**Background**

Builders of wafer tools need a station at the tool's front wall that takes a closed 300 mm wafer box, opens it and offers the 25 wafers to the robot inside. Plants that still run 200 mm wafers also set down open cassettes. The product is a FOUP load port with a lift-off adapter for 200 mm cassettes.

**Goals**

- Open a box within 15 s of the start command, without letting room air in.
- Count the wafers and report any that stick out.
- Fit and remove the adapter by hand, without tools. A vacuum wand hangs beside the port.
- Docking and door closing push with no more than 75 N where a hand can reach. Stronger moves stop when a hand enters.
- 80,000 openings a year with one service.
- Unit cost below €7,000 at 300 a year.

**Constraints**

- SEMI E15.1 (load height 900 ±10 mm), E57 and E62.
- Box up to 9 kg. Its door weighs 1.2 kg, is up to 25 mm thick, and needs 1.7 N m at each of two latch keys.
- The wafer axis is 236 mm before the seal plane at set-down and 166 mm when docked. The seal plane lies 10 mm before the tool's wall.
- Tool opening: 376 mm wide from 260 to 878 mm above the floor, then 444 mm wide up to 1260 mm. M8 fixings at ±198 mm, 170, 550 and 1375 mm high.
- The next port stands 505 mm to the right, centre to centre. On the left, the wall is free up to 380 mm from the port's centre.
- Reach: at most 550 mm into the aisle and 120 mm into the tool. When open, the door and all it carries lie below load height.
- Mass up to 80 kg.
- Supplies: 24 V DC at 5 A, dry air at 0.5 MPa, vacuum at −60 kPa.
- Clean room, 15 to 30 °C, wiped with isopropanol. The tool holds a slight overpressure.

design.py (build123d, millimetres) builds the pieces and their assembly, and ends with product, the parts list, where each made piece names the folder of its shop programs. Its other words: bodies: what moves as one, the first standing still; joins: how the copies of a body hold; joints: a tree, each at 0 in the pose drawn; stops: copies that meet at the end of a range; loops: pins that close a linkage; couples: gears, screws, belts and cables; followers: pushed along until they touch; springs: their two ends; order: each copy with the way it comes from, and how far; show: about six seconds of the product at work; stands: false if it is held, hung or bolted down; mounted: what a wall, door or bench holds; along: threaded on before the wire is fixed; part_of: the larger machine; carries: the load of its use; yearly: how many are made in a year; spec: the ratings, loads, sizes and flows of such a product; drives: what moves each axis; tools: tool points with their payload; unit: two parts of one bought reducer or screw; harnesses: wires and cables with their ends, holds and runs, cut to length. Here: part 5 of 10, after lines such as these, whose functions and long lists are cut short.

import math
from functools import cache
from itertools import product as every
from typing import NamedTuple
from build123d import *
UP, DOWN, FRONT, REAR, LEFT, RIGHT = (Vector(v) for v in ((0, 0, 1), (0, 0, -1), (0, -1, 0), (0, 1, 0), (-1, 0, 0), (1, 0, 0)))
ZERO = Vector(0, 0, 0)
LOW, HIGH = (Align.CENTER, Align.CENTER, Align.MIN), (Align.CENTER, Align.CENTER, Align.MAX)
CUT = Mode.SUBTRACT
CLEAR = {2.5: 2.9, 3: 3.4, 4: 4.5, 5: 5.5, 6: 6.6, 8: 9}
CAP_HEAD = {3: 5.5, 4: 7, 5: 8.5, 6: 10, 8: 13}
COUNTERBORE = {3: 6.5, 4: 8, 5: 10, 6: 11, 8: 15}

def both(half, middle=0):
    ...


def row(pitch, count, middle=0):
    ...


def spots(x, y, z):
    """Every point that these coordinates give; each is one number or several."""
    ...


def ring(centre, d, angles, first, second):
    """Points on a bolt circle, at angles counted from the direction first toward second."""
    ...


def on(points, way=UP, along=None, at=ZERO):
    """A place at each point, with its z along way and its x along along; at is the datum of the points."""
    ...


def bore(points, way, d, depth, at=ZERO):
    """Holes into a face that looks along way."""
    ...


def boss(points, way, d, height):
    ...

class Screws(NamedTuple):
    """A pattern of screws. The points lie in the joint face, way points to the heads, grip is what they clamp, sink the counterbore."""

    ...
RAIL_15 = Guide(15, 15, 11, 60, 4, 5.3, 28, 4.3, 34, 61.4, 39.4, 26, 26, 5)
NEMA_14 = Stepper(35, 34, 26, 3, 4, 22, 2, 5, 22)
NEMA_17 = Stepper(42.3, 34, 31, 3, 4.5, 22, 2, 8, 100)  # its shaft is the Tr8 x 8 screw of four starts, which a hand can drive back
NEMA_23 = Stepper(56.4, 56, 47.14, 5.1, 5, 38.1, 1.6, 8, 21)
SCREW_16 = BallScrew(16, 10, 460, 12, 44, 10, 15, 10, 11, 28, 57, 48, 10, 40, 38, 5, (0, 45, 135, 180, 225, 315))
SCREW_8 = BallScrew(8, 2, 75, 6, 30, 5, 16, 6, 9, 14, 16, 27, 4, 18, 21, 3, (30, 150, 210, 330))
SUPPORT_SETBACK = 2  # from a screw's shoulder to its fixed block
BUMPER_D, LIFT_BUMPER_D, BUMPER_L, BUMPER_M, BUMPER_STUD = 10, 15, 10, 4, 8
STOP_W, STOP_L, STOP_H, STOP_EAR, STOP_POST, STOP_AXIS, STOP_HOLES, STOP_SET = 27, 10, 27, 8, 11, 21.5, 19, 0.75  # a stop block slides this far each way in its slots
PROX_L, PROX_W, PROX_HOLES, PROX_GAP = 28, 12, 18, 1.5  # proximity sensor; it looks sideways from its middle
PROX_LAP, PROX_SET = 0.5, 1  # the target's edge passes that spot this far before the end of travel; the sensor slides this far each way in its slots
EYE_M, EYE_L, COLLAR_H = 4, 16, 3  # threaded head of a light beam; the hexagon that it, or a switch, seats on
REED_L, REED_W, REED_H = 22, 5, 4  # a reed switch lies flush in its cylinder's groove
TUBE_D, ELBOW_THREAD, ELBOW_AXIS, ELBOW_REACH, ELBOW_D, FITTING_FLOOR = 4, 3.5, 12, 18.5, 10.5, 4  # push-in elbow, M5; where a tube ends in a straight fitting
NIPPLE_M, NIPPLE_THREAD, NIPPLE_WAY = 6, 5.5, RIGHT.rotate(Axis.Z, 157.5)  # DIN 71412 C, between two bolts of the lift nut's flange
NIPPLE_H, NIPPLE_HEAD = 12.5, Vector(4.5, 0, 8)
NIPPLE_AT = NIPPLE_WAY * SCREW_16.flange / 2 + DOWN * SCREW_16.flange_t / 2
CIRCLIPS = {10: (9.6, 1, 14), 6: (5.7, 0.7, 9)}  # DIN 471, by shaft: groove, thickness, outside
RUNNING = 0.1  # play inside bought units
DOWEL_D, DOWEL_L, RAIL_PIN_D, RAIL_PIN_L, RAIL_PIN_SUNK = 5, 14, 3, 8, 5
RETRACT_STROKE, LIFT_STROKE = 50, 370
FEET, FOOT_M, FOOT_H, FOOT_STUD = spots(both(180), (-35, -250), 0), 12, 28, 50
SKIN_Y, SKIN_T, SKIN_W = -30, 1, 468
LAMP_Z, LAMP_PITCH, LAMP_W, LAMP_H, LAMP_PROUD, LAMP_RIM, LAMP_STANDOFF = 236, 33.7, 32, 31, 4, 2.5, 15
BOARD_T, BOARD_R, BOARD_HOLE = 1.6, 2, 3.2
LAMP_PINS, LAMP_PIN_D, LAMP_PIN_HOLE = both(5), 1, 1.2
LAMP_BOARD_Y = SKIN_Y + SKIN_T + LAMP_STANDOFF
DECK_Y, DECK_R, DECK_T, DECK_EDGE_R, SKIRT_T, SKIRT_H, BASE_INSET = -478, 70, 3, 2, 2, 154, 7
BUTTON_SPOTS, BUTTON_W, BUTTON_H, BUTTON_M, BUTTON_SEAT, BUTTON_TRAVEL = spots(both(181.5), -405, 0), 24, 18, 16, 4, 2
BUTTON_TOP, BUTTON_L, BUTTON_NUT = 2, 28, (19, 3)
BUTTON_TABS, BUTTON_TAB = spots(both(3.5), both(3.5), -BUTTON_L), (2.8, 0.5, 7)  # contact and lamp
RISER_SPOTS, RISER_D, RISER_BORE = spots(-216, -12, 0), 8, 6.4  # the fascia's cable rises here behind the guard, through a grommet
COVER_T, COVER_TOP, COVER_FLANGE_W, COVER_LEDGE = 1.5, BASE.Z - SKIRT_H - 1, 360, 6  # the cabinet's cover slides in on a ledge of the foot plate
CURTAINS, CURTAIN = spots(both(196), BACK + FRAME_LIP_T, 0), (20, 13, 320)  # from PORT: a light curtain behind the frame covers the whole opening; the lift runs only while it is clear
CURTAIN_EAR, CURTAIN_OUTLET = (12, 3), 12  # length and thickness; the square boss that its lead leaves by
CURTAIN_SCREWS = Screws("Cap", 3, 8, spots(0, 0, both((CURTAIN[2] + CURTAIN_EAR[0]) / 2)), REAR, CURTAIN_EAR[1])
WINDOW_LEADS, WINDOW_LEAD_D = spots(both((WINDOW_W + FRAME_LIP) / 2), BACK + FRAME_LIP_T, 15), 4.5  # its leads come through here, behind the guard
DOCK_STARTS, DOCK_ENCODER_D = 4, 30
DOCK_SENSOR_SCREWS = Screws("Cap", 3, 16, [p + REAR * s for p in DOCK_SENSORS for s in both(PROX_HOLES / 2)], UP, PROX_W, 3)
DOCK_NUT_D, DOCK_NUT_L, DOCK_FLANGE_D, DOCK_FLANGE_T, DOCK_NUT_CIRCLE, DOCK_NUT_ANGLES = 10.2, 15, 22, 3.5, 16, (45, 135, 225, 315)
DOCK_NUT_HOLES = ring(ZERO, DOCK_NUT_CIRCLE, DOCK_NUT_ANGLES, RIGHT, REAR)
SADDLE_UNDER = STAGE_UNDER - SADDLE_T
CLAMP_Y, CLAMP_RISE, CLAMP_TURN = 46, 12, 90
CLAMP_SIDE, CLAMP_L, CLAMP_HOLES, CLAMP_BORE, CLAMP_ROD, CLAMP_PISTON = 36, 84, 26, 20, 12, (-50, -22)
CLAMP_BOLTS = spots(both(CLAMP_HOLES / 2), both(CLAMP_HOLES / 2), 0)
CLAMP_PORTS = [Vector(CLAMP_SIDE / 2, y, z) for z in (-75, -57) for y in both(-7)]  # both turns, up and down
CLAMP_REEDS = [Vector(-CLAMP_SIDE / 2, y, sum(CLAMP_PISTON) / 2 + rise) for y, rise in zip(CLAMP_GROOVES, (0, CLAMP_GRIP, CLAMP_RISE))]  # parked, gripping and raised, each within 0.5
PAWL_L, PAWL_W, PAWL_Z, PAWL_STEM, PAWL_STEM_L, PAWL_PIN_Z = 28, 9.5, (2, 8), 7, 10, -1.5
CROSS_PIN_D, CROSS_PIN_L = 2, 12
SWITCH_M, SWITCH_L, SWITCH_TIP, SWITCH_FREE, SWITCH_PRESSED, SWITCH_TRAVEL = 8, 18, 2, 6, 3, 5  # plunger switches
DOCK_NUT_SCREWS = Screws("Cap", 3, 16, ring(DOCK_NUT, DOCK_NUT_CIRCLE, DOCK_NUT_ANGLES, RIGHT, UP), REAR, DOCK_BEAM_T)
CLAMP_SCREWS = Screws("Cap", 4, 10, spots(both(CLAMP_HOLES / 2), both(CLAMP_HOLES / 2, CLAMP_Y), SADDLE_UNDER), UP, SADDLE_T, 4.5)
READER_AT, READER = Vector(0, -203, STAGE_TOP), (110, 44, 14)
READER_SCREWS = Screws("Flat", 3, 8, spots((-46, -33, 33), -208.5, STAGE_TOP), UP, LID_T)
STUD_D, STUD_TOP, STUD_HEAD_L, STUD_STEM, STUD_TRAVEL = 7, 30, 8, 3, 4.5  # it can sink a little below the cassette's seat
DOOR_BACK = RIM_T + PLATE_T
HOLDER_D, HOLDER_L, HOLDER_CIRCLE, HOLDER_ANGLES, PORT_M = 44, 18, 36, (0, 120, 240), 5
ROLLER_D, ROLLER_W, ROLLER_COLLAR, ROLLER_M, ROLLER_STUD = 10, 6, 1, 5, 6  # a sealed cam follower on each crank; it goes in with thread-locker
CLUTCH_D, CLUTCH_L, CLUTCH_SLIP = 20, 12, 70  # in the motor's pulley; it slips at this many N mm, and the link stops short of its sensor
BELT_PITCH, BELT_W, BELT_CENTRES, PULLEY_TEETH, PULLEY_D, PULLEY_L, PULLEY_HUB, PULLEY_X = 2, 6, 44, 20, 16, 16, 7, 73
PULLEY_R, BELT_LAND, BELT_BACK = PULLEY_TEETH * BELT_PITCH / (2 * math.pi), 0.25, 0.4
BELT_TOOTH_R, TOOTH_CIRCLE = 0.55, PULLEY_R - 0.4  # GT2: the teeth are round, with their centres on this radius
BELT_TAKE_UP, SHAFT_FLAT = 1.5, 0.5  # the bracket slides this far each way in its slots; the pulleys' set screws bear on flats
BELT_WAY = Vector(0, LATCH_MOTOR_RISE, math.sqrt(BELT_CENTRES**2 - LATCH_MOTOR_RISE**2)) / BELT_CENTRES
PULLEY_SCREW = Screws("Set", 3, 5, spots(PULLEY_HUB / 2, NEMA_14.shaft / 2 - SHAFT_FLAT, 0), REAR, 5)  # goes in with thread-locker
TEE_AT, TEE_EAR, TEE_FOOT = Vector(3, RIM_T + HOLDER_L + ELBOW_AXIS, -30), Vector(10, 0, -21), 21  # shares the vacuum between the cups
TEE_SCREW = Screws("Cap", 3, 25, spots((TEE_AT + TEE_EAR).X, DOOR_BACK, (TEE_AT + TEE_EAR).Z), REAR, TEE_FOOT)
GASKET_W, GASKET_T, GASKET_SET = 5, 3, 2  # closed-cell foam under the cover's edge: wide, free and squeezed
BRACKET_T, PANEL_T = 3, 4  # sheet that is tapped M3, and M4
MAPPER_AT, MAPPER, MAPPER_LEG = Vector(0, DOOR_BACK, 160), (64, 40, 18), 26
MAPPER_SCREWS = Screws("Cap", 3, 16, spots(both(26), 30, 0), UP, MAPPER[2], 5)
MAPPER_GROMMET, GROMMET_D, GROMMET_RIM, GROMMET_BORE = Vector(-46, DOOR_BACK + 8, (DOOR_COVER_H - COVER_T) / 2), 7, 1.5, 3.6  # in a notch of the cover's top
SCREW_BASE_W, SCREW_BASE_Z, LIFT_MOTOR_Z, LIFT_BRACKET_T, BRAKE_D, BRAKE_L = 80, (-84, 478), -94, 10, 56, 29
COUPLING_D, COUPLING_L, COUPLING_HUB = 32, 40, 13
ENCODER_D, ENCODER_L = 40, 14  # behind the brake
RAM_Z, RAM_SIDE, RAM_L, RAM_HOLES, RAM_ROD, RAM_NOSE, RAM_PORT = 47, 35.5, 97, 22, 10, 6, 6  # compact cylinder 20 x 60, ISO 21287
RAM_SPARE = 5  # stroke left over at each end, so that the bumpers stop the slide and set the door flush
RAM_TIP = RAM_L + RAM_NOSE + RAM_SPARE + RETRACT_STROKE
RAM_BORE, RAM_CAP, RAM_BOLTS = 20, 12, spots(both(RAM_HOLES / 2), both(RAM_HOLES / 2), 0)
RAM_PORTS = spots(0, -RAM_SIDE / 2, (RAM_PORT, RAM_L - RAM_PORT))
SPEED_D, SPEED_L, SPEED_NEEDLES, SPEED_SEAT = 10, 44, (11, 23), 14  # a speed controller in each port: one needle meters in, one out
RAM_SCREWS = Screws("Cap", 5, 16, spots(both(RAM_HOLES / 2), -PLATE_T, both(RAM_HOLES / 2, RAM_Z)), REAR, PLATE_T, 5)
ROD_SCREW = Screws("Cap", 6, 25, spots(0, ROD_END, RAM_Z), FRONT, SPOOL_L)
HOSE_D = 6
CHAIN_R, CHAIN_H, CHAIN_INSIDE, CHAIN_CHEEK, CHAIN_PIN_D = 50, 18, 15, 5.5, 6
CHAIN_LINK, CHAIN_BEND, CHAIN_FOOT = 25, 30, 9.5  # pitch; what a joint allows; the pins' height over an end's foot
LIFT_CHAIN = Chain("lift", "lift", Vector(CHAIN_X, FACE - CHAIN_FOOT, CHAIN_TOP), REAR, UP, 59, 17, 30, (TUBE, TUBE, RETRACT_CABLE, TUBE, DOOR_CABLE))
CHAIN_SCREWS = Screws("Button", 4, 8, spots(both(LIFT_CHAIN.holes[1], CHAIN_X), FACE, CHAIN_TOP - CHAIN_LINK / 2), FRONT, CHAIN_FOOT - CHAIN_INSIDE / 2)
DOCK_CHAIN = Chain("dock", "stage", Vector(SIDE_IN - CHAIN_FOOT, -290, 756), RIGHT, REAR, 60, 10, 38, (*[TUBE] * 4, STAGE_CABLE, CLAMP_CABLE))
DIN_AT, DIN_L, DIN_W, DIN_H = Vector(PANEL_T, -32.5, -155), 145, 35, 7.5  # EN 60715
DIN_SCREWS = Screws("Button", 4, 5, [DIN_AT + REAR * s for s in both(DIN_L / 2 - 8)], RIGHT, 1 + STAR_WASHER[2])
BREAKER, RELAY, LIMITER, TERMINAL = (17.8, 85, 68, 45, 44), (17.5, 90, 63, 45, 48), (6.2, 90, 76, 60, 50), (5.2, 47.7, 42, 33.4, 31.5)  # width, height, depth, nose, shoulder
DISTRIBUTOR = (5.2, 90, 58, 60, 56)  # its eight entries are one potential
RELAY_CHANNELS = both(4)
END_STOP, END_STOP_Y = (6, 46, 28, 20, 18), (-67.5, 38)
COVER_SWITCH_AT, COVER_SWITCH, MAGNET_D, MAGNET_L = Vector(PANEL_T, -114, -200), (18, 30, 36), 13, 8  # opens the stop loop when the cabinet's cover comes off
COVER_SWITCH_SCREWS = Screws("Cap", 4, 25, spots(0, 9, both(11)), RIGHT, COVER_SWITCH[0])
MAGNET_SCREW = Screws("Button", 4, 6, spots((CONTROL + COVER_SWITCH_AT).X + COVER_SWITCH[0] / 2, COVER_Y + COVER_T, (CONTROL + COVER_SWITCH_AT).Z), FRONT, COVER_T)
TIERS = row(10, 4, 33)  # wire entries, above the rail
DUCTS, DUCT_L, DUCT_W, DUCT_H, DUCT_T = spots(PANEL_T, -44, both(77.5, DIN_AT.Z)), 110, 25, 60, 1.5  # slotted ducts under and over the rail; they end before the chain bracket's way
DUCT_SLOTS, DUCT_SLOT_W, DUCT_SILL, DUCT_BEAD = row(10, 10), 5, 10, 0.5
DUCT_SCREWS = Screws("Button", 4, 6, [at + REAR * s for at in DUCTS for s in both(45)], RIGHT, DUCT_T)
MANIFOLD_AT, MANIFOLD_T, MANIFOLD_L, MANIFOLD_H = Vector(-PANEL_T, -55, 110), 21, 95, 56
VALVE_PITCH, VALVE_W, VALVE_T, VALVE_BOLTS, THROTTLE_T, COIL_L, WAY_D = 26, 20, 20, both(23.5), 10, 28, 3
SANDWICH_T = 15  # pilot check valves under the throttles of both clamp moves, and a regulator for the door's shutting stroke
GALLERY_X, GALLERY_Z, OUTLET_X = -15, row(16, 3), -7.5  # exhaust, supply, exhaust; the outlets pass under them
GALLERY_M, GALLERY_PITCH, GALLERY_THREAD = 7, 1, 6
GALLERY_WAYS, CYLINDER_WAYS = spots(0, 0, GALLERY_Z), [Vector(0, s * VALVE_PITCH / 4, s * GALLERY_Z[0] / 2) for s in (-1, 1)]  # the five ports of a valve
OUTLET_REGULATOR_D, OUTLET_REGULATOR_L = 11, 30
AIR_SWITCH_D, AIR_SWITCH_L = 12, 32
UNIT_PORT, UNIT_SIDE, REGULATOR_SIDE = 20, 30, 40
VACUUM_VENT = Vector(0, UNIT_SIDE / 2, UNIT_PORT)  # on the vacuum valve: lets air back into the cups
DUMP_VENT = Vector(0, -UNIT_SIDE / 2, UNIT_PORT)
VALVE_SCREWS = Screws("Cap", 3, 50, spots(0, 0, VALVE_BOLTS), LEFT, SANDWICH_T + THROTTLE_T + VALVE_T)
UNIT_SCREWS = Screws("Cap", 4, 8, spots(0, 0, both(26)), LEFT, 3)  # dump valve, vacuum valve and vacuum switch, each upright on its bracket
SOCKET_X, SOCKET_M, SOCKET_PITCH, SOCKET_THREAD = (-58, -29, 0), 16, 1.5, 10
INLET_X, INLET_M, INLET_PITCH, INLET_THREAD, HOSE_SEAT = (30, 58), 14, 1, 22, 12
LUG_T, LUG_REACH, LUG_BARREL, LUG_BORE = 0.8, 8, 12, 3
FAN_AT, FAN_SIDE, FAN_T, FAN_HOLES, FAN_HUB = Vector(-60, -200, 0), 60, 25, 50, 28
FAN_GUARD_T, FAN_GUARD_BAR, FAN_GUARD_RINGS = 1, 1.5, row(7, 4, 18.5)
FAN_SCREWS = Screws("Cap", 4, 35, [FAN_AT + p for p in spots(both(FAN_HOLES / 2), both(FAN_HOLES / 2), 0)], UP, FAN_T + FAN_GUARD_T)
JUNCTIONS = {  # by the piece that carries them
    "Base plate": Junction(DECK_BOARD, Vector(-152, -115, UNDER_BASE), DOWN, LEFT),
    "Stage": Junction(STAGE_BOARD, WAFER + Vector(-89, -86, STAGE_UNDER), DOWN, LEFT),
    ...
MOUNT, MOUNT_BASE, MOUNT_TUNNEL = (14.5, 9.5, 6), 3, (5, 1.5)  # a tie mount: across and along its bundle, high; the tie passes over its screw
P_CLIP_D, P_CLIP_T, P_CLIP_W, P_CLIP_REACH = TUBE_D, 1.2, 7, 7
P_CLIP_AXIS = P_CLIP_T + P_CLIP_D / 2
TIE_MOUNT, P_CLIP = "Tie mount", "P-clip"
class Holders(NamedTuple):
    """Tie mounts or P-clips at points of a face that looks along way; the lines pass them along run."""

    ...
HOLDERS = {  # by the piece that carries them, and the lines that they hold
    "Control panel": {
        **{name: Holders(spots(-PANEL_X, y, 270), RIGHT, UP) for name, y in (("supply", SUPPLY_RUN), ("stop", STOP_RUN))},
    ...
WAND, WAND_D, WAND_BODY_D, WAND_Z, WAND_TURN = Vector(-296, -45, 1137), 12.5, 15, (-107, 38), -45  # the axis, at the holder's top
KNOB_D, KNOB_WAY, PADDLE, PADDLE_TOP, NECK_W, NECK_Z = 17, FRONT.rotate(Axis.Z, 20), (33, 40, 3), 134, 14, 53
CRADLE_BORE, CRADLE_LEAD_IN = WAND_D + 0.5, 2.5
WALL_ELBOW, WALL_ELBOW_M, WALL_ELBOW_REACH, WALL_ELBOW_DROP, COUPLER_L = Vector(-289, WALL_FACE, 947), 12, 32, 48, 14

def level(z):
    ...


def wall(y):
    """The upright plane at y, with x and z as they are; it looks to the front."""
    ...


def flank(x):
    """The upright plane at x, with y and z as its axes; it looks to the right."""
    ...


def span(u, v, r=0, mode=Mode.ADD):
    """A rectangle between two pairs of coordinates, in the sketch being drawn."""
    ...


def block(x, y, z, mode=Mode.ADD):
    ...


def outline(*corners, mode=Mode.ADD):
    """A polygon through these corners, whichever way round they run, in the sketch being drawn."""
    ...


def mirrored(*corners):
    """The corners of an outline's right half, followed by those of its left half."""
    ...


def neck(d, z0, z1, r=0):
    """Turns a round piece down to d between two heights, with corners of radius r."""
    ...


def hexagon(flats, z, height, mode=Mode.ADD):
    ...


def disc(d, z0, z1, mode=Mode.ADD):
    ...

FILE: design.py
def make_cable_bush():
    with BuildPart() as bush:
        disc(RISER_D + 2.5, 0, 1.5)
        disc(RISER_D, 0, -DECK_T - 2)
        Hole(RISER_BORE / 2)
    return bush.part


def make_edge_grommet():
    """It fills a notch in the edge of a sheet, and is slit, so that it goes over its lead with the cover."""
    reach = MAPPER_GROMMET.Y - DOOR_BACK - GASKET_T
    with BuildPart() as grommet:
        for d, t in ((GROMMET_D + 2 * GROMMET_RIM, (COVER_T / 2, COVER_T / 2 + GROMMET_RIM)), (GROMMET_D, (0, COVER_T / 2))):
            disc(d, *t)
            block(both(d / 2), (-reach, 0), t)
        mirror(about=Plane.XY)
        Hole(GROMMET_BORE / 2)
        block(both(0.2), (-reach, 0), both(GROMMET_D), CUT)
    return grommet.part


def make_levelling_foot():
    with BuildPart() as foot:
        with BuildSketch(Plane.XZ):
            outline((0, 0), (25, 0), (25, 5), (10, 16), (0, 16))
        revolve(axis=Axis.Z)
        disc(FOOT_M, 0, FOOT_H + FOOT_STUD)
        hexagon(14, FOOT_H, -8)
    return foot.part


# Bought guides and drives


def rail_section(guide, play=0):
    side, deep = guide.rail_w / 2 + play, (guide.rail_w - guide.waist) / 2
    track = guide.rail_h - 1.5 - deep
    with BuildSketch(flank(0)) as section:
        outline(*mirrored((side, 0), (side, track - deep), (side - deep, track), (side, track + deep), (side, guide.rail_h + play)))
    return section.sketch


def make_rail(guide, length, holes):
    with BuildPart() as rail:
        extrude(rail_section(guide), amount=length / 2, both=True)
        Screws("Cap", guide.m, 0, spots(row(guide.pitch, holes), 0, 0), UP, guide.rail_h, guide.sink).clear()
    return rail.part


def make_carriage(guide):
    with BuildPart() as carriage:
        block(both(guide.block / 2), both(guide.width / 2), (guide.gap, guide.height))
        block(both(guide.length / 2), both(guide.width / 2 - 0.5), (guide.gap, guide.height - 0.5))  # end caps with wipers
        extrude(rail_section(guide, RUNNING / 2), amount=guide.length, both=True, mode=CUT)
        bore(guide.holes([UP * guide.height], RIGHT, REAR), UP, guide.m, guide.deep)
        if guide is RAIL_15:  # grease nipple; the miniature size is greased through its wipers
            boss(spots(guide.length / 2, 0, guide.height - 6), RIGHT, 5, 5)
    return carriage.part


def motor_holes(motor):
    return spots(both(motor.holes / 2), both(motor.holes / 2), 0)


def rotor(motor, play=0, mode=Mode.ADD):
    disc(motor.pilot + play, 8 - motor.length - play / 2, play / 2 - 8, mode)
    disc(motor.shaft + play, -8, motor.shaft_l, mode)


def make_stepper_case(motor, braked=False):
    with BuildPart() as case:
        Box(motor.side, motor.side, motor.length, align=HIGH)
        chamfer(case.edges().filter_by(Axis.Z), 3)
        disc(motor.pilot, 0, motor.pilot_h)
        if braked:  # this size is bolted through its flange
            disc(BRAKE_D, -motor.length, -motor.length - BRAKE_L)
            disc(ENCODER_D, -motor.length, -motor.length - BRAKE_L - ENCODER_L)
            with Locations((0, 0, -motor.deep)), GridLocations(motor.side, motor.side, 2, 2):
                Box(20, 20, motor.length - motor.deep, align=HIGH, mode=CUT)
        if motor is NEMA_17:
            disc(DOCK_ENCODER_D, -motor.length, -motor.length - ENCODER_L)
        rotor(motor, RUNNING, CUT)
        bore(motor_holes(motor), UP, motor.hole, motor.deep)
    return case.part


def make_stepper_shaft(motor):
    with BuildPart() as shaft:
        rotor(motor)
        if motor is NEMA_14:
            block((motor.shaft / 2 - SHAFT_FLAT, motor.shaft), both(motor.shaft), (motor.shaft, motor.shaft_l), CUT)
    return shaft.part


def make_dock_nut():
    with BuildPart() as nut:
        disc(DOCK_FLANGE_D, 0, -DOCK_FLANGE_T)
        disc(DOCK_NUT_D, -5, DOCK_NUT_L - 5)
        Hole((NEMA_17.shaft + RUNNING) / 2)
        bore(DOCK_NUT_HOLES, UP, DOCK_NUT_SCREWS.m, DOCK_FLANGE_T)
    return nut.part


def make_ball_screw(screw, free):
    groove, t, _ = CIRCLIPS[screw.tail]
    with BuildPart() as spindle:
        disc(screw.d, 0, screw.thread)
        disc(screw.journal, 0, -screw.journal_l)
        disc(screw.drive, 0, -screw.journal_l - screw.drive_l)
        disc(screw.tail, 0, screw.thread + screw.tail_l)
        neck(groove, screw.thread + free.race_l, screw.thread + free.race_l + t + 0.1)
        if screw is SCREW_8:
            block(both(screw.drive), (screw.drive / 2 - SHAFT_FLAT, screw.drive), (-screw.journal_l - screw.drive_l, -screw.journal_l - 1), CUT)
    return spindle.part


def make_ball_nut(screw):
    with BuildPart() as nut:
        with BuildSketch():
            Circle(screw.flange / 2)
            Rectangle(screw.flange + 1, screw.flats, mode=Mode.INTERSECT)
        extrude(amount=-screw.flange_t)
        disc(screw.nut, 0, screw.nut_l - screw.flange_t)
        Hole((screw.d + RUNNING) / 2)
        bore(ring(ZERO, screw.circle, screw.angles, RIGHT, REAR), UP, CLEAR[screw.m], screw.flange_t)
        if screw is SCREW_16:  # grease way; the small size is greased for life
            bore([NIPPLE_AT], NIPPLE_WAY, NIPPLE_M, NIPPLE_THREAD + 2)
            bore([NIPPLE_AT], NIPPLE_WAY, 3, screw.flange / 2)
    return nut.part


def make_grease_nipple():
    head = Plane(NIPPLE_HEAD, x_dir=RIGHT, z_dir=UP)
    with BuildPart() as nipple:
        disc(NIPPLE_M, 0, -NIPPLE_THREAD)
        chamfer(nipple.edges().sort_by(Axis.Z)[0], 0.6)
        with BuildSketch():
            RegularPolygon(head.origin.X, 6, major_radius=False, rotation=30)
        extrude(amount=NIPPLE_H)
        with BuildSketch(head):  # the head stands at a right angle
            outline((0, 0), (0, 3), (1.4, 2.45), (2.8, 2.45), (3.8, 3.25), (4.9, 3.25), (7.5, 1.6), (7.5, 1), (7, 1), (7, 0))
        revolve(axis=Axis(head.origin, RIGHT))
        disc(2.5, -NIPPLE_THREAD, head.origin.Z, CUT)
    return nipple.part


def races(support, fixed, play=0, mode=Mode.ADD):
    """What turns inside a screw support, round the middle of its block."""
    top = support.length / 2 + SUPPORT_SETBACK if fixed else support.race_l / 2
    disc(support.race + play, top, top - support.race_l, mode)
    if fixed:
        disc(support.race + 4 + play, *both((support.length + play) / 2 - 4), mode)


def make_support_block(support, fixed):
    foot = -support.axis
    with BuildPart() as housing:
        with BuildSketch():
            span(both(support.width / 2), (foot, foot + support.ears))
            span(both(support.top / 2), (foot, foot + support.height))
            Circle((support.race + RUNNING) / 2, mode=CUT)
        extrude(amount=support.length / 2, both=True)
        races(support, fixed, RUNNING, CUT)
        bore(spots(both(support.across / 2), foot, support.along), FRONT, CLEAR[support.m], support.ears)
    return housing.part


def make_support_race(support, fixed, journal):
    with BuildPart() as race:
        races(support, fixed)
        Hole(journal / 2)
    return race.part


def make_coupling():
    with BuildPart() as coupling:
        disc(COUPLING_D, 0, COUPLING_HUB)
        disc(COUPLING_D, COUPLING_L, COUPLING_L - COUPLING_HUB)
        disc(COUPLING_D - 10, 0, COUPLING_L)
        for z in row(3.2, 4, COUPLING_L / 2):  # the bellows' waves
            disc(COUPLING_D - 2, *both(0.8, z))
        disc(COUPLING_D - 12, COUPLING_HUB, COUPLING_L - COUPLING_HUB, CUT)
        disc(NEMA_23.shaft, 0, COUPLING_HUB, CUT)
        disc(SCREW_16.drive, COUPLING_L, COUPLING_L - COUPLING_HUB, CUT)
    return coupling.part


def make_pulley():
    with BuildPart() as pulley:
        with BuildSketch():
            Circle(PULLEY_R - BELT_LAND)
            with PolarLocations(TOOTH_CIRCLE, PULLEY_TEETH, start_angle=REAR.get_angle(BELT_WAY)):
                Circle(BELT_TOOTH_R + 0.05, mode=CUT)
        extrude(amount=PULLEY_L)
        disc(PULLEY_D, 0, PULLEY_HUB + 1)
        disc(PULLEY_D, PULLEY_L, PULLEY_L - 1)
        Hole(NEMA_14.shaft / 2)
        bore(spots(PULLEY_D / 2, 0, PULLEY_HUB / 2), RIGHT, PULLEY_SCREW.m, PULLEY_D / 2)
    return pulley.part


def make_clutch_pulley():
    with BuildPart() as pulley:
        add(make_pulley())
        disc(CLUTCH_D, PULLEY_L, PULLEY_L + CLUTCH_L)
    return pulley.part

def make_cam_follower():
    top = ROLLER_COLLAR + ROLLER_W
    with BuildPart() as follower:
        disc(ROLLER_D, ROLLER_COLLAR, top)
        disc(ROLLER_D - 2, 0, top + 0.5)
        disc(ROLLER_M, 0, -ROLLER_STUD)
        hexagon(3, top + 0.5, -3, CUT)
    return follower.part


def make_belt():
    with BuildPart() as belt:
        with BuildSketch():
            with Locations((BELT_CENTRES / 2, 0)):
                SlotCenterToCenter(BELT_CENTRES, 2 * (PULLEY_R + BELT_BACK))
                SlotCenterToCenter(BELT_CENTRES, 2 * (PULLEY_R - BELT_LAND), mode=CUT)
                with GridLocations(BELT_PITCH, 2 * TOOTH_CIRCLE, BELT_CENTRES // BELT_PITCH - 1, 2):
                    Circle(BELT_TOOTH_R)
            for x, start in ((0, 90), (BELT_CENTRES, -90)):
                with Locations((x, 0)), PolarLocations(TOOTH_CIRCLE, PULLEY_TEETH // 2 + 1, start, 180, endpoint=True):
                    Circle(BELT_TOOTH_R)
        extrude(amount=BELT_W / 2, both=True)
    return belt.part


def make_ram_case():
    with BuildPart() as case:
        with BuildSketch():
            RectangleRounded(RAM_SIDE, RAM_SIDE, 4)
            with GridLocations(RAM_SIDE, 1, 2, 1):  # grooves for the reed switches
                Rectangle(2 * REED_H, REED_W, mode=CUT)
        extrude(amount=RAM_L)
        disc(RAM_BORE, RAM_CAP, RAM_L - RAM_CAP, CUT)
        disc(RAM_ROD + RUNNING, RAM_CAP, RAM_L, CUT)
        bore(RAM_BOLTS, DOWN, RAM_SCREWS.m, RAM_CAP)
        bore(RAM_PORTS, FRONT, PORT_M, PORT_M)
        bore(RAM_PORTS, FRONT, 2, (RAM_SIDE - RAM_BORE) / 2 + 3)  # each port leads through its cap to one side of the piston
        bore(spots(0, 2 - RAM_BORE / 2, RAM_PORT), DOWN, 2, RAM_L - 2 * RAM_PORT)
    return case.part


def make_ram_rod():
    piston = (RAM_CAP + RAM_SPARE + RETRACT_STROKE, RAM_L - RAM_CAP - RAM_SPARE)
    with BuildPart() as rod:
        disc(RAM_BORE - RUNNING, *piston)
        disc(RAM_ROD, piston[1], RAM_TIP)
        bore([UP * RAM_TIP], UP, ROD_SCREW.m, 2 * ROD_SCREW.m)
    return rod.part


def make_clamp_case():
    with BuildPart() as case:
        with BuildSketch():
            RectangleRounded(CLAMP_SIDE, CLAMP_SIDE, 3)
            with Locations(*[(p.X, p.Y) for p in CLAMP_REEDS]):  # grooves for the reed switches
                Rectangle(2 * REED_H, REED_W, mode=CUT)
        extrude(amount=-CLAMP_L)
        disc(CLAMP_BORE, CLAMP_PISTON[0], CLAMP_PISTON[1] + CLAMP_RISE, CUT)
        disc(CLAMP_ROD + RUNNING, CLAMP_PISTON[0], 0, CUT)
        bore(CLAMP_BOLTS, UP, CLAMP_SCREWS.m, 2 * CLAMP_SCREWS.m)
        bore(CLAMP_PORTS, RIGHT, PORT_M, PORT_M)
    return case.part


def clamp_rod(play=0, mode=Mode.ADD):
    middle = sum(CLAMP_PISTON) / 2
    disc(CLAMP_ROD + 4 + play, *both(6 + play / 2, middle), mode)
    disc(CLAMP_ROD + play, middle, PAWL_Z[0] - SADDLE_UNDER, mode)


def make_clamp_piston():
    with BuildPart() as piston:
        disc(CLAMP_BORE - RUNNING, *CLAMP_PISTON)
        clamp_rod(RUNNING, CUT)
    return piston.part


def make_clamp_rod():
    with BuildPart() as rod:
        clamp_rod()
        bore([UP * (PAWL_Z[0] - SADDLE_UNDER)], UP, PAWL_STEM, PAWL_STEM_L + 1)  # the rod's end is ordered with this socket and its cross hole
        bore(spots(0, -CLAMP_ROD, PAWL_PIN_Z - SADDLE_UNDER), FRONT, CROSS_PIN_D, 2 * CLAMP_ROD)
    return rod.part


def make_straight_fitting(m, length, tube):
    with BuildPart() as fitting:
        disc(m, 0, -length)
        hexagon(tube + 6, 0, ELBOW_AXIS)
        disc(tube + 5, 0, ELBOW_REACH)
        Hole(m / 4)
        disc(tube, FITTING_FLOOR, ELBOW_REACH, CUT)
    return fitting.part


def make_speed_controller():
    needles = spots(0, 0, SPEED_NEEDLES)
    with BuildPart() as controller:
        disc(PORT_M, 0, -ELBOW_THREAD)
        hexagon(8, 0, 5)
        disc(SPEED_D, 5, SPEED_L)
        for d, rise, height in ((8, 0, 10), (3, 10, 4), (6, 14, 4)):  # seats, needles and knobs
            boss([p + RIGHT * rise for p in needles], RIGHT, d, height)
        Hole(PORT_M / 4)
        disc(TUBE_D, SPEED_L - SPEED_SEAT, SPEED_L, CUT)
    return controller.part


def make_outlet_regulator():
    with BuildPart() as regulator:
        disc(PORT_M, 0, -ELBOW_THREAD)
        hexagon(8, 0, 4)
        disc(OUTLET_REGULATOR_D, 4, OUTLET_REGULATOR_L)
        boss(spots(0, 0, 11), LEFT, 8, 11)  # its knob
        Hole(PORT_M / 4)
        disc(TUBE_D, OUTLET_REGULATOR_L - SPEED_SEAT, OUTLET_REGULATOR_L, CUT)
    return regulator.part


def make_elbow():
    """A push-in elbow for 4 mm tube, standing on its seat."""
    mouth = UP * ELBOW_AXIS + RIGHT * ELBOW_REACH
    with BuildPart() as fitting:
        disc(PORT_M, 0, -ELBOW_THREAD)
        hexagon(8, 0, 4)
        disc(7.5, 0, ELBOW_AXIS)
        boss([mouth], LEFT, ELBOW_D, ELBOW_REACH + 5)
        disc(2.5, -ELBOW_THREAD, ELBOW_AXIS, CUT)
        bore([mouth], RIGHT, TUBE_D, ELBOW_REACH + 2)
    return fitting.part


def make_tee():
    """A push-in union tee for 4 mm tube, with a foot for one screw."""
    with BuildPart() as tee:
        boss([LEFT * ELBOW_REACH], RIGHT, ELBOW_D, 2 * ELBOW_REACH)
        boss([ZERO], DOWN, ELBOW_D - 1, ELBOW_REACH)
        with BuildSketch(wall(0)):
            outline((0, 0), (TEE_EAR.X + 2, 0), (TEE_EAR.X + 2, TEE_EAR.Z), (TEE_EAR.X - 2, TEE_EAR.Z), (0, 4 - ELBOW_REACH))
        extrude(amount=1.5, both=True)
        boss([TEE_SCREW.points[0] - TEE_AT], REAR, 7, TEE_FOOT)
        TEE_SCREW.clear(-TEE_AT)
        bore([LEFT * ELBOW_REACH], LEFT, TUBE_D, 2 * ELBOW_REACH)
        bore([DOWN * ELBOW_REACH], DOWN, TUBE_D, ELBOW_REACH - TUBE_D)
        bore([ZERO], UP, 2.5, ELBOW_REACH)
    return tee.part


def make_tie_mount():
    screw = Holders([ZERO], UP, REAR).screws
    with BuildPart() as mount:
        Box(*MOUNT, align=LOW)
        block(both(MOUNT[0] / 2), both(MOUNT_TUNNEL[0] / 2), (MOUNT_BASE, MOUNT_BASE + MOUNT_TUNNEL[1]), CUT)
        disc(7, MOUNT_BASE, MOUNT[2], CUT)
        disc(screw.m, 0, screw.grip - screw.length)  # its captive screw turns in it
        hexagon(0.65 * screw.m, screw.grip, -0.45 * screw.m, CUT)
    return mount.part


def make_wire_duct():
    with BuildPart() as duct:
        with BuildSketch(flank(0)):
            span(both(DUCT_W / 2), (0, DUCT_H))
            span(both(DUCT_W / 2 + DUCT_BEAD), (DUCT_H - DUCT_T, DUCT_H))
            span(both(DUCT_W / 2 - DUCT_T), (DUCT_T, DUCT_H), mode=CUT)
        extrude(amount=DUCT_L / 2, both=True)
        with Locations(*spots(DUCT_SLOTS, 0, DUCT_SILL)):
            Box(DUCT_SLOT_W, 2 * DUCT_W, DUCT_H, align=LOW, mode=CUT)
        bore([RIGHT * (p - DUCTS[0]).Y for p in DUCT_SCREWS.points[:2]], DOWN, CLEAR[DUCT_SCREWS.m], DUCT_T)
    return duct.part


def make_duct_cover():
    with BuildPart() as cover:
        with BuildSketch(flank(0)):
            span(both(DUCT_W / 2 + DUCT_T), (DUCT_H - 2 * DUCT_T, DUCT_H + DUCT_T))
            span(both(DUCT_W / 2 + DUCT_BEAD), (DUCT_H - DUCT_T - 2 * RUNNING, DUCT_H), mode=CUT)
            span(both(DUCT_W / 2), (0, DUCT_H), mode=CUT)
        extrude(amount=DUCT_L / 2, both=True)
    return cover.part


def make_p_clip():
    with BuildPart() as clip:
        with BuildSketch(wall(0)):
            span((0, P_CLIP_REACH + P_CLIP_W / 2), (0, 2 * P_CLIP_T))
            with Locations((0, P_CLIP_AXIS)):
                Circle(P_CLIP_AXIS)
                Circle(P_CLIP_D / 2, mode=CUT)
        extrude(amount=P_CLIP_W / 2, both=True)
        Holders([ZERO], UP, REAR, P_CLIP).screws.clear()
    return clip.part


def make_earth_lug():
    with BuildPart() as lug:
        with BuildSketch():
            Circle(4.25)
            span((0, LUG_REACH), both(1.5))
            Circle(2.15, mode=CUT)
        extrude(amount=LUG_T)
        boss([RIGHT * LUG_REACH], UP, LUG_BORE + 2 * LUG_T, LUG_BARREL)
        bore(spots(LUG_REACH, 0, LUG_BARREL), UP, LUG_BORE, LUG_BARREL / 2)
    return lug.part


def make_chain_link(width, holes=()):
    """Its pins snap into the eyes of the next. An end has a foot with two holes in place of the cross bars."""
    inner, outer, height = width / 2, width / 2 + CHAIN_CHEEK, CHAIN_H
    cheek, waist = (outer - inner) / 2 - 0.05, both((CHAIN_LINK - height - 1) / 2, CHAIN_LINK / 2)
    with BuildPart() as chain:
        block((inner, outer), both(height / 2), waist)
        block((outer - cheek, outer), both(height / 2), (0, waist[0]))
        block((inner, inner + cheek), both(height / 2), (waist[1], CHAIN_LINK))
        boss(spots(outer, 0, 0), LEFT, height, cheek)
        bore(spots(outer, 0, 0), RIGHT, CHAIN_PIN_D, cheek)
        boss(spots(inner, 0, CHAIN_LINK), RIGHT, height, cheek)
        boss(spots(inner, 0, CHAIN_LINK), RIGHT, CHAIN_PIN_D - 0.3, outer - inner)
        mirror(about=Plane.YZ)
        if holes:
            block(both(inner), (-CHAIN_FOOT, -CHAIN_INSIDE / 2), both(7, CHAIN_LINK / 2))
            bore(spots(holes, -CHAIN_FOOT, CHAIN_LINK / 2), FRONT, CLEAR[CHAIN_SCREWS.m], CHAIN_SCREWS.grip)
        else:
            with Locations(*spots(0, both((height + CHAIN_INSIDE) / 4), CHAIN_LINK / 2)):
                Box(width, (height - CHAIN_INSIDE) / 2, waist[1] - waist[0])
    return chain.part


# Bought sensors, lamps, controls and valves


def make_proximity_sensor():
    screws = DOCK_SENSOR_SCREWS
    with BuildPart() as sensor:
        Box(PROX_L, PROX_W, PROX_W, align=LOW)
        for width, depth in ((CLEAR[screws.m], PROX_W), (CAP_HEAD[screws.m] + 0.5, screws.sink)):
            with BuildSketch(level(PROX_W)):
                with GridLocations(PROX_HOLES, 1, 2, 1):
                    SlotCenterToCenter(2 * PROX_SET, width)
            extrude(amount=-depth, mode=CUT)
        bore(spots(0, PROX_W / 2, 8), REAR, 6, 0.1)  # the sensing spot
    return sensor.part


def make_reed_switch():
    with BuildPart() as switch:
        Box(REED_L, REED_W, REED_H, align=HIGH)
        with Locations((REED_L / 2 - 3, 0)):  # the screw that jams it in the groove
            Box(0.6, 2.5, 0.8, align=HIGH, mode=CUT)
    return switch.part


def make_beam_head():
    with BuildPart() as head:
        Cylinder(EYE_M / 2, EYE_L)
        hexagon(5, -EYE_L / 2, COLLAR_H)
        bore([UP * EYE_L / 2], UP, 2.5, 0.5)  # the lens
    return head.part


def make_curtain(n):
    """The left (0) or right (1) bar of the light curtain; its lead leaves toward the frame."""
    (width, t, length), (ear, ear_t), lead = CURTAIN, CURTAIN_EAR, WINDOW_LEADS[n] - CURTAINS[n]
    with BuildPart() as bar:
        block(both(width / 2), (0, t), both(length / 2))
        block(both(width / 2), (0, ear_t), both(length / 2 + ear))
        block(both(CURTAIN_OUTLET / 2, lead.X), (0, t), both(CURTAIN_OUTLET / 2, lead.Z))
        block(both(0.5, -math.copysign(width / 2, lead.X)), both(4, t / 2), both(length / 2 - 2), CUT)  # its window
        CURTAIN_SCREWS.clear()
    return bar.part


def plunger(d, top, foot, travel, play=0, mode=Mode.ADD):
    """A switch's plunger with the collar that keeps it in; with travel, the room that it needs."""
    disc(d + play, top, foot, mode)
    disc(d + 2 + play, foot, foot - 2 - travel, mode)


def make_switch_case():
    with BuildPart() as case:
        disc(SWITCH_M, 0, -SWITCH_L)
        hexagon(SWITCH_M + 1, -SWITCH_L, COLLAR_H)
        plunger(STUD_STEM, 0, -6, SWITCH_TRAVEL, RUNNING, CUT)
    return case.part


def make_switch_plunger():
    with BuildPart() as pin:
        plunger(STUD_STEM, SWITCH_FREE, -6, 0)
    return pin.part


def make_button_case():
    with BuildPart() as case:
        block(both(BUTTON_W / 2), both(BUTTON_H / 2), (-BUTTON_SEAT, BUTTON_TOP))
        disc(BUTTON_M, -BUTTON_SEAT, -BUTTON_L)
        with Locations(*BUTTON_TABS):
            Box(*BUTTON_TAB, align=HIGH)
        block(both(BUTTON_W / 2 - 1.5), both(BUTTON_H / 2 - 1.5), (-1 - BUTTON_TRAVEL, BUTTON_TOP), CUT)
        plunger(8, 0, -10, BUTTON_TRAVEL, RUNNING, CUT)
    return case.part


def make_button_lens():
    with BuildPart() as lens:
        block(both(BUTTON_W / 2 - 1.5 - RUNNING), both(BUTTON_H / 2 - 1.5 - RUNNING), (-1, BUTTON_TOP + 0.5))
        chamfer(lens.edges().group_by(Axis.Z)[-1], 0.4)
        plunger(8, 0, -10, 0)
    return lens.part


def make_lamp_case():
    back = SKIN_Y - LAMP_BOARD_Y
    with BuildPart() as case:
        Box(LAMP_W, LAMP_H, LAMP_PROUD - 1, align=LOW)
        block(both(LAMP_W / 2 - LAMP_RIM), both(LAMP_H / 2 - LAMP_RIM), (back, 0))
        block(both(LAMP_W / 2 - LAMP_RIM), both(LAMP_H / 2 - LAMP_RIM), (1, LAMP_PROUD), CUT)
        boss(spots(LAMP_PINS, 0, back), DOWN, LAMP_PIN_D, 2 * BOARD_T)
    return case.part


def make_lamp_lens():
    with BuildPart() as lens:
        block(both(LAMP_W / 2 - LAMP_RIM), both(LAMP_H / 2 - LAMP_RIM), (1, LAMP_PROUD))
        chamfer(lens.edges().group_by(Axis.Z)[-1], 0.8)
    return lens.part


def make_tag_reader():
    with BuildPart() as reader:
        with BuildSketch():
            RectangleRounded(*READER[:2], 4)
        extrude(amount=-READER[2])
        READER_SCREWS.tap(-READER_AT, through=2 * READER_SCREWS.m)
    return reader.part


def make_mapping_sensor():
    front = 2 * BRACKET_T
    with BuildPart() as sensor:
        block(both(MAPPER[0] / 2), (front, front + MAPPER[1]), (0, MAPPER[2]))
        block(both(MAPPER[0] / 2 - 5), (front, front + 1), both(4, MAPPER[2] / 2), CUT)  # its window
        MAPPER_SCREWS.clear()
    return sensor.part


def make_fan_frame():
    with BuildPart() as frame:
        with BuildSketch():
            RectangleRounded(FAN_SIDE, FAN_SIDE, 4)
            Circle(FAN_SIDE / 2 - 1.5, mode=CUT)
            with GridLocations(FAN_HOLES, FAN_HOLES, 2, 2):
                Circle(CLEAR[4] / 2, mode=CUT)
        extrude(amount=FAN_T)
        with PolarLocations(0, 2, angular_range=180):  # struts
            Box(FAN_SIDE - 1, 3, 3, align=LOW)
        disc(FAN_HUB, 0, 3)
        disc(FAN_HUB - 8, 0, FAN_T - 6)
    return frame.part


def make_fan_impeller():
    with BuildPart() as impeller:
        with PolarLocations(19, 7), Locations(Location((0, 0, 14), (45, 0, 0))):
            Box(16, 18, 1)
        disc(FAN_HUB, 4, FAN_T - 1)
        disc(FAN_HUB - 8 + RUNNING, 0, FAN_T - 6 + RUNNING, CUT)
    return impeller.part


def make_fan_guard():
    with BuildPart() as guard:
        with BuildSketch():
            for r in FAN_GUARD_RINGS[::-1]:
                Circle(r + FAN_GUARD_BAR / 2)
                Circle(r - FAN_GUARD_BAR / 2, mode=CUT)
            with PolarLocations(0, 2, 45, 180):
                Rectangle(math.hypot(FAN_HOLES, FAN_HOLES), 2 * FAN_GUARD_BAR)
            with GridLocations(FAN_HOLES, FAN_HOLES, 2, 2):
                Circle(COUNTERBORE[FAN_SCREWS.m] / 2)
                Circle(CLEAR[FAN_SCREWS.m] / 2, mode=CUT)
        extrude(amount=FAN_GUARD_T)
    return guard.part


def make_din_rail():
    with BuildPart() as rail:
        with BuildSketch(flank(0)):
            outline(*mirrored((13.5, 0), (13.5, DIN_H - 1), (DIN_W / 2, DIN_H - 1), (DIN_W / 2, DIN_H), (12.5, DIN_H), (12.5, 1)))
        extrude(amount=DIN_L / 2, both=True)
        bore([RIGHT * (p - DIN_AT).Y for p in DIN_SCREWS.points], DOWN, CLEAR[4], 1)
    return rail.part


def make_din_device(sizes):
    width, height, depth, nose, shoulder = sizes
    with BuildPart() as device:
        with BuildSketch(flank(0)):
            span(both(height / 2), (DIN_H - 4, DIN_H + shoulder))
            span(both(nose / 2), (DIN_H, DIN_H + depth))
            span(both(DIN_W / 2), (DIN_H - 1, DIN_H), mode=CUT)  # its clip takes the rail's flanges
            span(both(DIN_W / 2 - 0.7), (0, DIN_H), mode=CUT)
        extrude(amount=width / 2, both=True)
        if sizes is BREAKER:  # its toggle
            block(both(width / 2 - 2), (-10, -4), (DIN_H + depth, DIN_H + depth + 7))
        if sizes is not END_STOP:
            columns, tiers = {RELAY: (RELAY_CHANNELS, 3), LIMITER: (0, 2), DISTRIBUTOR: (0, 4)}.get(sizes, (0, 1))
            for way in (FRONT, REAR):  # wire entries, and the funnels to their screws
                bore(spots(columns, way.Y * height / 2, TIERS[:tiers]), way, 4.2, 8, UP * DIN_H)
                bore(spots(columns, way.Y * (height / 2 - 4), DIN_H + shoulder), UP, 3.5, 5)
    return device.part


def make_cover_switch():
    with BuildPart() as switch:
        with BuildSketch(flank(0)):
            RectangleRounded(*COVER_SWITCH[1:], 2)
        extrude(amount=COVER_SWITCH[0])
        COVER_SWITCH_SCREWS.clear()
    return switch.part


def make_cover_magnet():
    with BuildPart() as magnet:
        disc(MAGNET_D, 0, MAGNET_L)
        bore([ZERO], DOWN, MAGNET_SCREW.m, MAGNET_SCREW.length)
    return magnet.part


def make_throttle_plate():
    needles = spots(-THROTTLE_T / 2, both(VALVE_W / 4), MANIFOLD_H / 2)
    with BuildPart() as plate:
        block((-THROTTLE_T, 0), both(VALVE_W / 2), both(MANIFOLD_H / 2))
        for d, rise, height in ((4, 0, 12), (7, 0, 2.5), (7, 7, 5)):  # needles, their lock nuts and knobs
            boss([p + UP * rise for p in needles], UP, d, height)
        bore(GALLERY_WAYS + CYLINDER_WAYS, RIGHT, WAY_D, THROTTLE_T)
        VALVE_SCREWS.clear()
    return plate.part


def make_sandwich_plate(knob_d, knob_l):
    """Its knob sets the regulator, or lets off the air that the check valves hold."""
    with BuildPart() as plate:
        block((-SANDWICH_T, 0), both(VALVE_W / 2), both(MANIFOLD_H / 2))
        boss(spots(-SANDWICH_T / 2, 0, MANIFOLD_H / 2), UP, knob_d, knob_l)
        bore(GALLERY_WAYS + CYLINDER_WAYS, RIGHT, WAY_D, SANDWICH_T)
        VALVE_SCREWS.clear()
    return plate.part


def make_air_switch():
    with BuildPart() as switch:
        disc(GALLERY_M, 0, -GALLERY_THREAD)
        hexagon(AIR_SWITCH_D, 0, 6)
        disc(AIR_SWITCH_D - 1, 0, AIR_SWITCH_L)
        disc(WAY_D, -GALLERY_THREAD, 0, CUT)
    return switch.part


def make_solenoid_valve():
    middle = -VALVE_T / 2
    with BuildPart() as valve:
        block(both(VALVE_T / 2, middle), both(VALVE_W / 2), both(MANIFOLD_H / 2))
        with BuildSketch(level(-MANIFOLD_H / 2)):  # a pilot coil for each way
            for y in both(VALVE_W / 4):
                span(both(VALVE_T / 2 - 1, middle), both(VALVE_W / 4 - 0.5, y), 2)
        extrude(amount=-COIL_L)
        block(both(VALVE_T / 2, middle), both(VALVE_W / 2), (-MANIFOLD_H / 2 - COIL_L, 6 - MANIFOLD_H / 2 - COIL_L))  # their common plug
        boss(spots(middle, both(VALVE_W / 4), GALLERY_Z[0]), LEFT, 4, VALVE_T / 2 + 1.5)  # these work it by hand
        bore(GALLERY_WAYS + CYLINDER_WAYS, RIGHT, WAY_D, -middle)
        VALVE_SCREWS.clear()
    return valve.part


def make_silencer():
    with BuildPart() as silencer:
        disc(GALLERY_M, 0, -GALLERY_THREAD)
        hexagon(10, 0, 4)
        with Locations((0, 0, 4)):
            Cone(4, 3, 10, align=LOW)
        disc(WAY_D, -GALLERY_THREAD, 12, CUT)
    return silencer.part


def make_screw_plug():
    with BuildPart() as stopper:
        disc(GALLERY_M, 0, -GALLERY_THREAD)
        disc(10, 0, 3)
        hexagon(3, 3, -3.5, CUT)
    return stopper.part


def air_unit(side, rear_port=HOSE_D):
    """The body of a regulator, valve or switch on its bracket, with a push-in port at each side."""
    Box(62, 20, UNIT_SCREWS.grip, align=LOW)
    Box(side, side, side, align=LOW)
    bore([RIGHT * p.Z for p in UNIT_SCREWS.points], DOWN, CLEAR[4], UNIT_SCREWS.grip)
    for way, d in ((LEFT, HOSE_D), (RIGHT, rear_port)):
        bore([way * side / 2 + UP * UNIT_PORT], way, d, side / 2)


def make_filter_regulator():
    with BuildPart() as regulator:
        boss(spots(0, 0, UNIT_PORT), FRONT, 28, 55)  # knob
        boss(spots(0, 0, UNIT_PORT), REAR, 34, 80)  # bowl
        disc(27, 0, 52)  # gauge
        air_unit(REGULATOR_SIDE)
    return regulator.part


def make_dump_valve():
    with BuildPart() as valve:
        with BuildSketch(level(UNIT_SIDE)):  # the coil
            RectangleRounded(22, 22, 2)
        extrude(amount=COIL_L)
        air_unit(UNIT_SIDE)
        bore([DUMP_VENT], FRONT, GALLERY_M, GALLERY_THREAD + 2)
    return valve.part


def make_vacuum_valve():
    with BuildPart() as valve:
        with BuildSketch(wall(-UNIT_SIDE / 2)):  # the coil
            span(both(11), both(11, UNIT_SIDE / 2), 2)
        extrude(amount=COIL_L)
        air_unit(UNIT_SIDE)
        bore([VACUUM_VENT], REAR, GALLERY_M, GALLERY_THREAD + 2)
    return valve.part


def make_vacuum_switch():
    with BuildPart() as switch:
        air_unit(UNIT_SIDE, TUBE_D)
        block(both(12), (-12, 2), (UNIT_SIDE - 0.5, UNIT_SIDE), CUT)  # display
        boss(spots(row(8, 3), 8, UNIT_SIDE), UP, 5, 1)  # keys
    return switch.part


def make_socket():
    with BuildPart() as socket:
        disc(SOCKET_M, 0, -SOCKET_THREAD)
        hexagon(19, 0, 4)
        disc(12, 0, 16)
        bore([UP * 16], UP, 8.5, 10)
    return socket.part


def make_inlet():
    with BuildPart() as union:
        disc(INLET_M, 0, -INLET_THREAD)
        hexagon(17, 0, 5)
        disc(12, 0, HOSE_SEAT)
        Hole(TUBE_D / 2)
        for z in (0, -INLET_THREAD):  # a collet grips the tube in each seat
            disc(HOSE_D, z, z + HOSE_SEAT, CUT)
    return union.part


# Vacuum wand


def make_wand():
    width, height, t = PADDLE
    upright = Plane.XZ.rotated((0, 0, WAND_TURN))
    pocket = PADDLE_TOP - height + 10, PADDLE_TOP - 3
    with BuildPart() as wand:
        boss([UP * (KNOB_D / 2 + 2)], KNOB_WAY, KNOB_D, 12)  # the button that opens its valve
        fillet(wand.faces().sort_by(Axis(ZERO, KNOB_WAY))[-1].edges(), 4)
        with BuildSketch(Plane.XZ):  # the valve body's shoulder rests in the holder's funnel
            outline((0, -CRADLE_LEAD_IN), (CRADLE_BORE / 2, -CRADLE_LEAD_IN), (WAND_BODY_D / 2, (WAND_BODY_D - CRADLE_BORE) / 2 - CRADLE_LEAD_IN), (WAND_BODY_D / 2, 28), (0, 28))
        revolve(axis=Axis.Z)
        disc(WAND_D, *WAND_Z)
        disc(5, 0, NECK_Z + 20)
        disc(HOSE_D - 2, 0, WAND_Z[0] - 10)
        with BuildSketch(upright) as blade:
            outline(*mirrored((NECK_W / 2 - 1, NECK_Z), (NECK_W / 2, PADDLE_TOP - height - 4), (width / 2, PADDLE_TOP - height + 4), (width / 2, PADDLE_TOP)))
            fillet(blade.vertices().sort_by(Axis.Y)[2:], 10)
            fillet(blade.vertices().sort_by(Axis.Y)[:2], 3)
        extrude(amount=t / 2, both=True)
        with BuildSketch(upright.offset(t / 2)):  # the suction pocket
            span(both(width / 2 - 3), pocket, 7)
        extrude(amount=-0.5, mode=CUT)
        bore([upright.z_dir * t / 2 + UP * (pocket[0] + 4)], upright.z_dir, 2, t / 2)
        disc(1.2, WAND_Z[0] - 10, pocket[0] + 4, CUT)
    return wand.part


def make_wall_union():
    with BuildPart() as union:
        disc(WALL_ELBOW_M, 0, -WALL_ELBOW_M)
        hexagon(14, 0, 5)
        disc(9, 0, WALL_ELBOW_REACH - 10)
        Hole(TUBE_D / 2)
    return union.part


def make_wall_elbow():
    corner = UP * WALL_ELBOW_REACH
    with BuildPart() as elbow:
        with BuildLine():
            FilletPolyline(corner + DOWN * 10, corner, corner + FRONT * WALL_ELBOW_DROP, radius=7)
        with BuildSketch(level(WALL_ELBOW_REACH - 10)):
            Circle(5.5)
            Circle(TUBE_D / 2, mode=CUT)
        sweep()
        with BuildSketch(wall(-10)):  # the coupler's collar
            with Locations((0, WALL_ELBOW_REACH)):
                Circle(7.5)
                Circle(5, mode=CUT)
        extrude(amount=14)
    return elbow.part


def make_hose_barb():
    with BuildPart() as barb:
        disc(7, 0, COUPLER_L)
        hexagon(8, COUPLER_L, -8)
        Hole(TUBE_D / 2)
    return barb.part


# Assembly: where each copy stands, what it moves with, and how it goes in

PLACES, JOINS = {}, []
FITTED = {}  # the copies that lines are tied to, clamped in or plugged into, by the point that each stands on
STANDARDS = {"Cap": "ISO4762", "Flat": "ISO10642", "Button": "ISO7380", "Set": "ISO4026"}
SCREW_PIECES = {}


def xyz(point):
    return [round(c, 4) + 0 for c in point]


def step(copies, way=None, travel=0):
    """Puts copies in from way, or along a list of moves counted from their place outward."""
    if isinstance(way, list):
        return {"put": copies, "path": [xyz(move) for move in way]}
    return {"put": copies} if way is None else {"put": copies, "from": xyz(way), "travel": travel}


def group(name, *way_in, steps):
    """Steps done on the bench, and the one that puts their result in."""
    return [{"group": name, "steps": steps}, step(["@" + name], *way_in)]

class Body(list):
    """The copies that move as one."""

    def add(self, name, places):
        known = PLACES.setdefault(name, [])
        new = [Location(p) if isinstance(p, Vector) else p for p in (places if isinstance(places, list) else [places])]
        copies = [f"{name}-{len(known) + k + 1}" for k in range(len(new))]
        known += new
        self += copies
        return copies

    def put(self, name, places, way=None, travel=0, join=None):
        copies = self.add(name, places)
        if join:
            JOINS.extend([copy, *join] for copy in copies)
        return step(copies, way, travel)

    def screw(self, screws, *datums, then=(), **more):
        size = f"M{screws.m}x{screws.length}"
        name = f"{screws.kind} screw {size}"
        SCREW_PIECES[name] = {"bought": f"{STANDARDS[screws.kind]} {size}", "finish": "stainless steel", **more}
        places = [place for at in datums or (ZERO,) for place in on(screws.heads(screws.sink), screws.way, at=at)]
        travel = screws.length + screws.sink + 1
        return self.put(name, places, [screws.way * travel, *then] if then else screws.way, travel)

    def rail_pins(self, host, points, way, datum):
        return self.put("Rail pin", on(points, way, at=datum - way * RAIL_PIN_SUNK), way, RAIL_PIN_L, (f"{host}-1", "press"))

    def end_stops(self, stops, datum, then=()):
        """Screws on stop blocks, each with its bumper."""
        return [s for stop in stops for s in (
            *group(f"stop {len(PLACES.get('Stop block', ())) + 1}", [stop.way * STOP_H, *then], steps=[
                self.put("Stop block", on([stop.foot], stop.way, stop.toward, datum)),
                self.put("Bumper", on([stop.seat], stop.toward, stop.way, datum), stop.toward, BUMPER_L)]),
            self.screw(stop.screws, datum, then=then and (stop.way * STOP_H, *then)))]

    def fit(self, name, points, places, way, travel):
        """Puts copies that the wiring finds by their points."""
        done = self.put(name, places, way, travel)
        FITTED.update(zip((tuple(xyz(p)) for p in points), done["put"]))
        return done

    def hold(self, host, names=None):
        """Screws on the tie mounts and clips of a piece."""
        steps = []
        for held in map(HOLDERS[host].get, names or HOLDERS[host]):
            steps.append(self.fit(held.name, held.points, on(held.points, held.way, held.side), held.way, MOUNT[1]))
            if held.name == P_CLIP:
                steps.append(self.screw(held.screws))
        return steps

    def junction(self, host):
        fixed = JUNCTIONS[host]
        return [
            self.put("Board spacer", on(fixed.screws.points, fixed.way), fixed.way, 10),
            self.fit(fixed.board.name, [fixed.at], fixed.place, fixed.way, 15),
            self.screw(fixed.screws)]

    def clamp(self, clamp, *then):
        """Slides one half of a split clamp under its lines, and closes the other over them; then is their way out of the cabinet."""
        halves = [
            self.put(clamp.halves.name, on([clamp.at], clamp.way, clamp.side), [clamp.way * 20, *then]),
            self.fit(clamp.halves.name, [clamp.at], on([clamp.at + clamp.way * clamp.screws.grip], -clamp.way, clamp.side), [clamp.way * 15, *then], 0)]
        return [*halves, self.screw(clamp.screws, then=then)] if clamp.halves.holes else halves


SIDES = ("left", "right")
SOCKET_NAMES = ("Power socket", "Stop socket", "Host socket")
PAD_NAMES = ("left side pad", "right side pad", "left front pad", "right front pad")
CHAINS = (LIFT_CHAIN, DOCK_CHAIN)
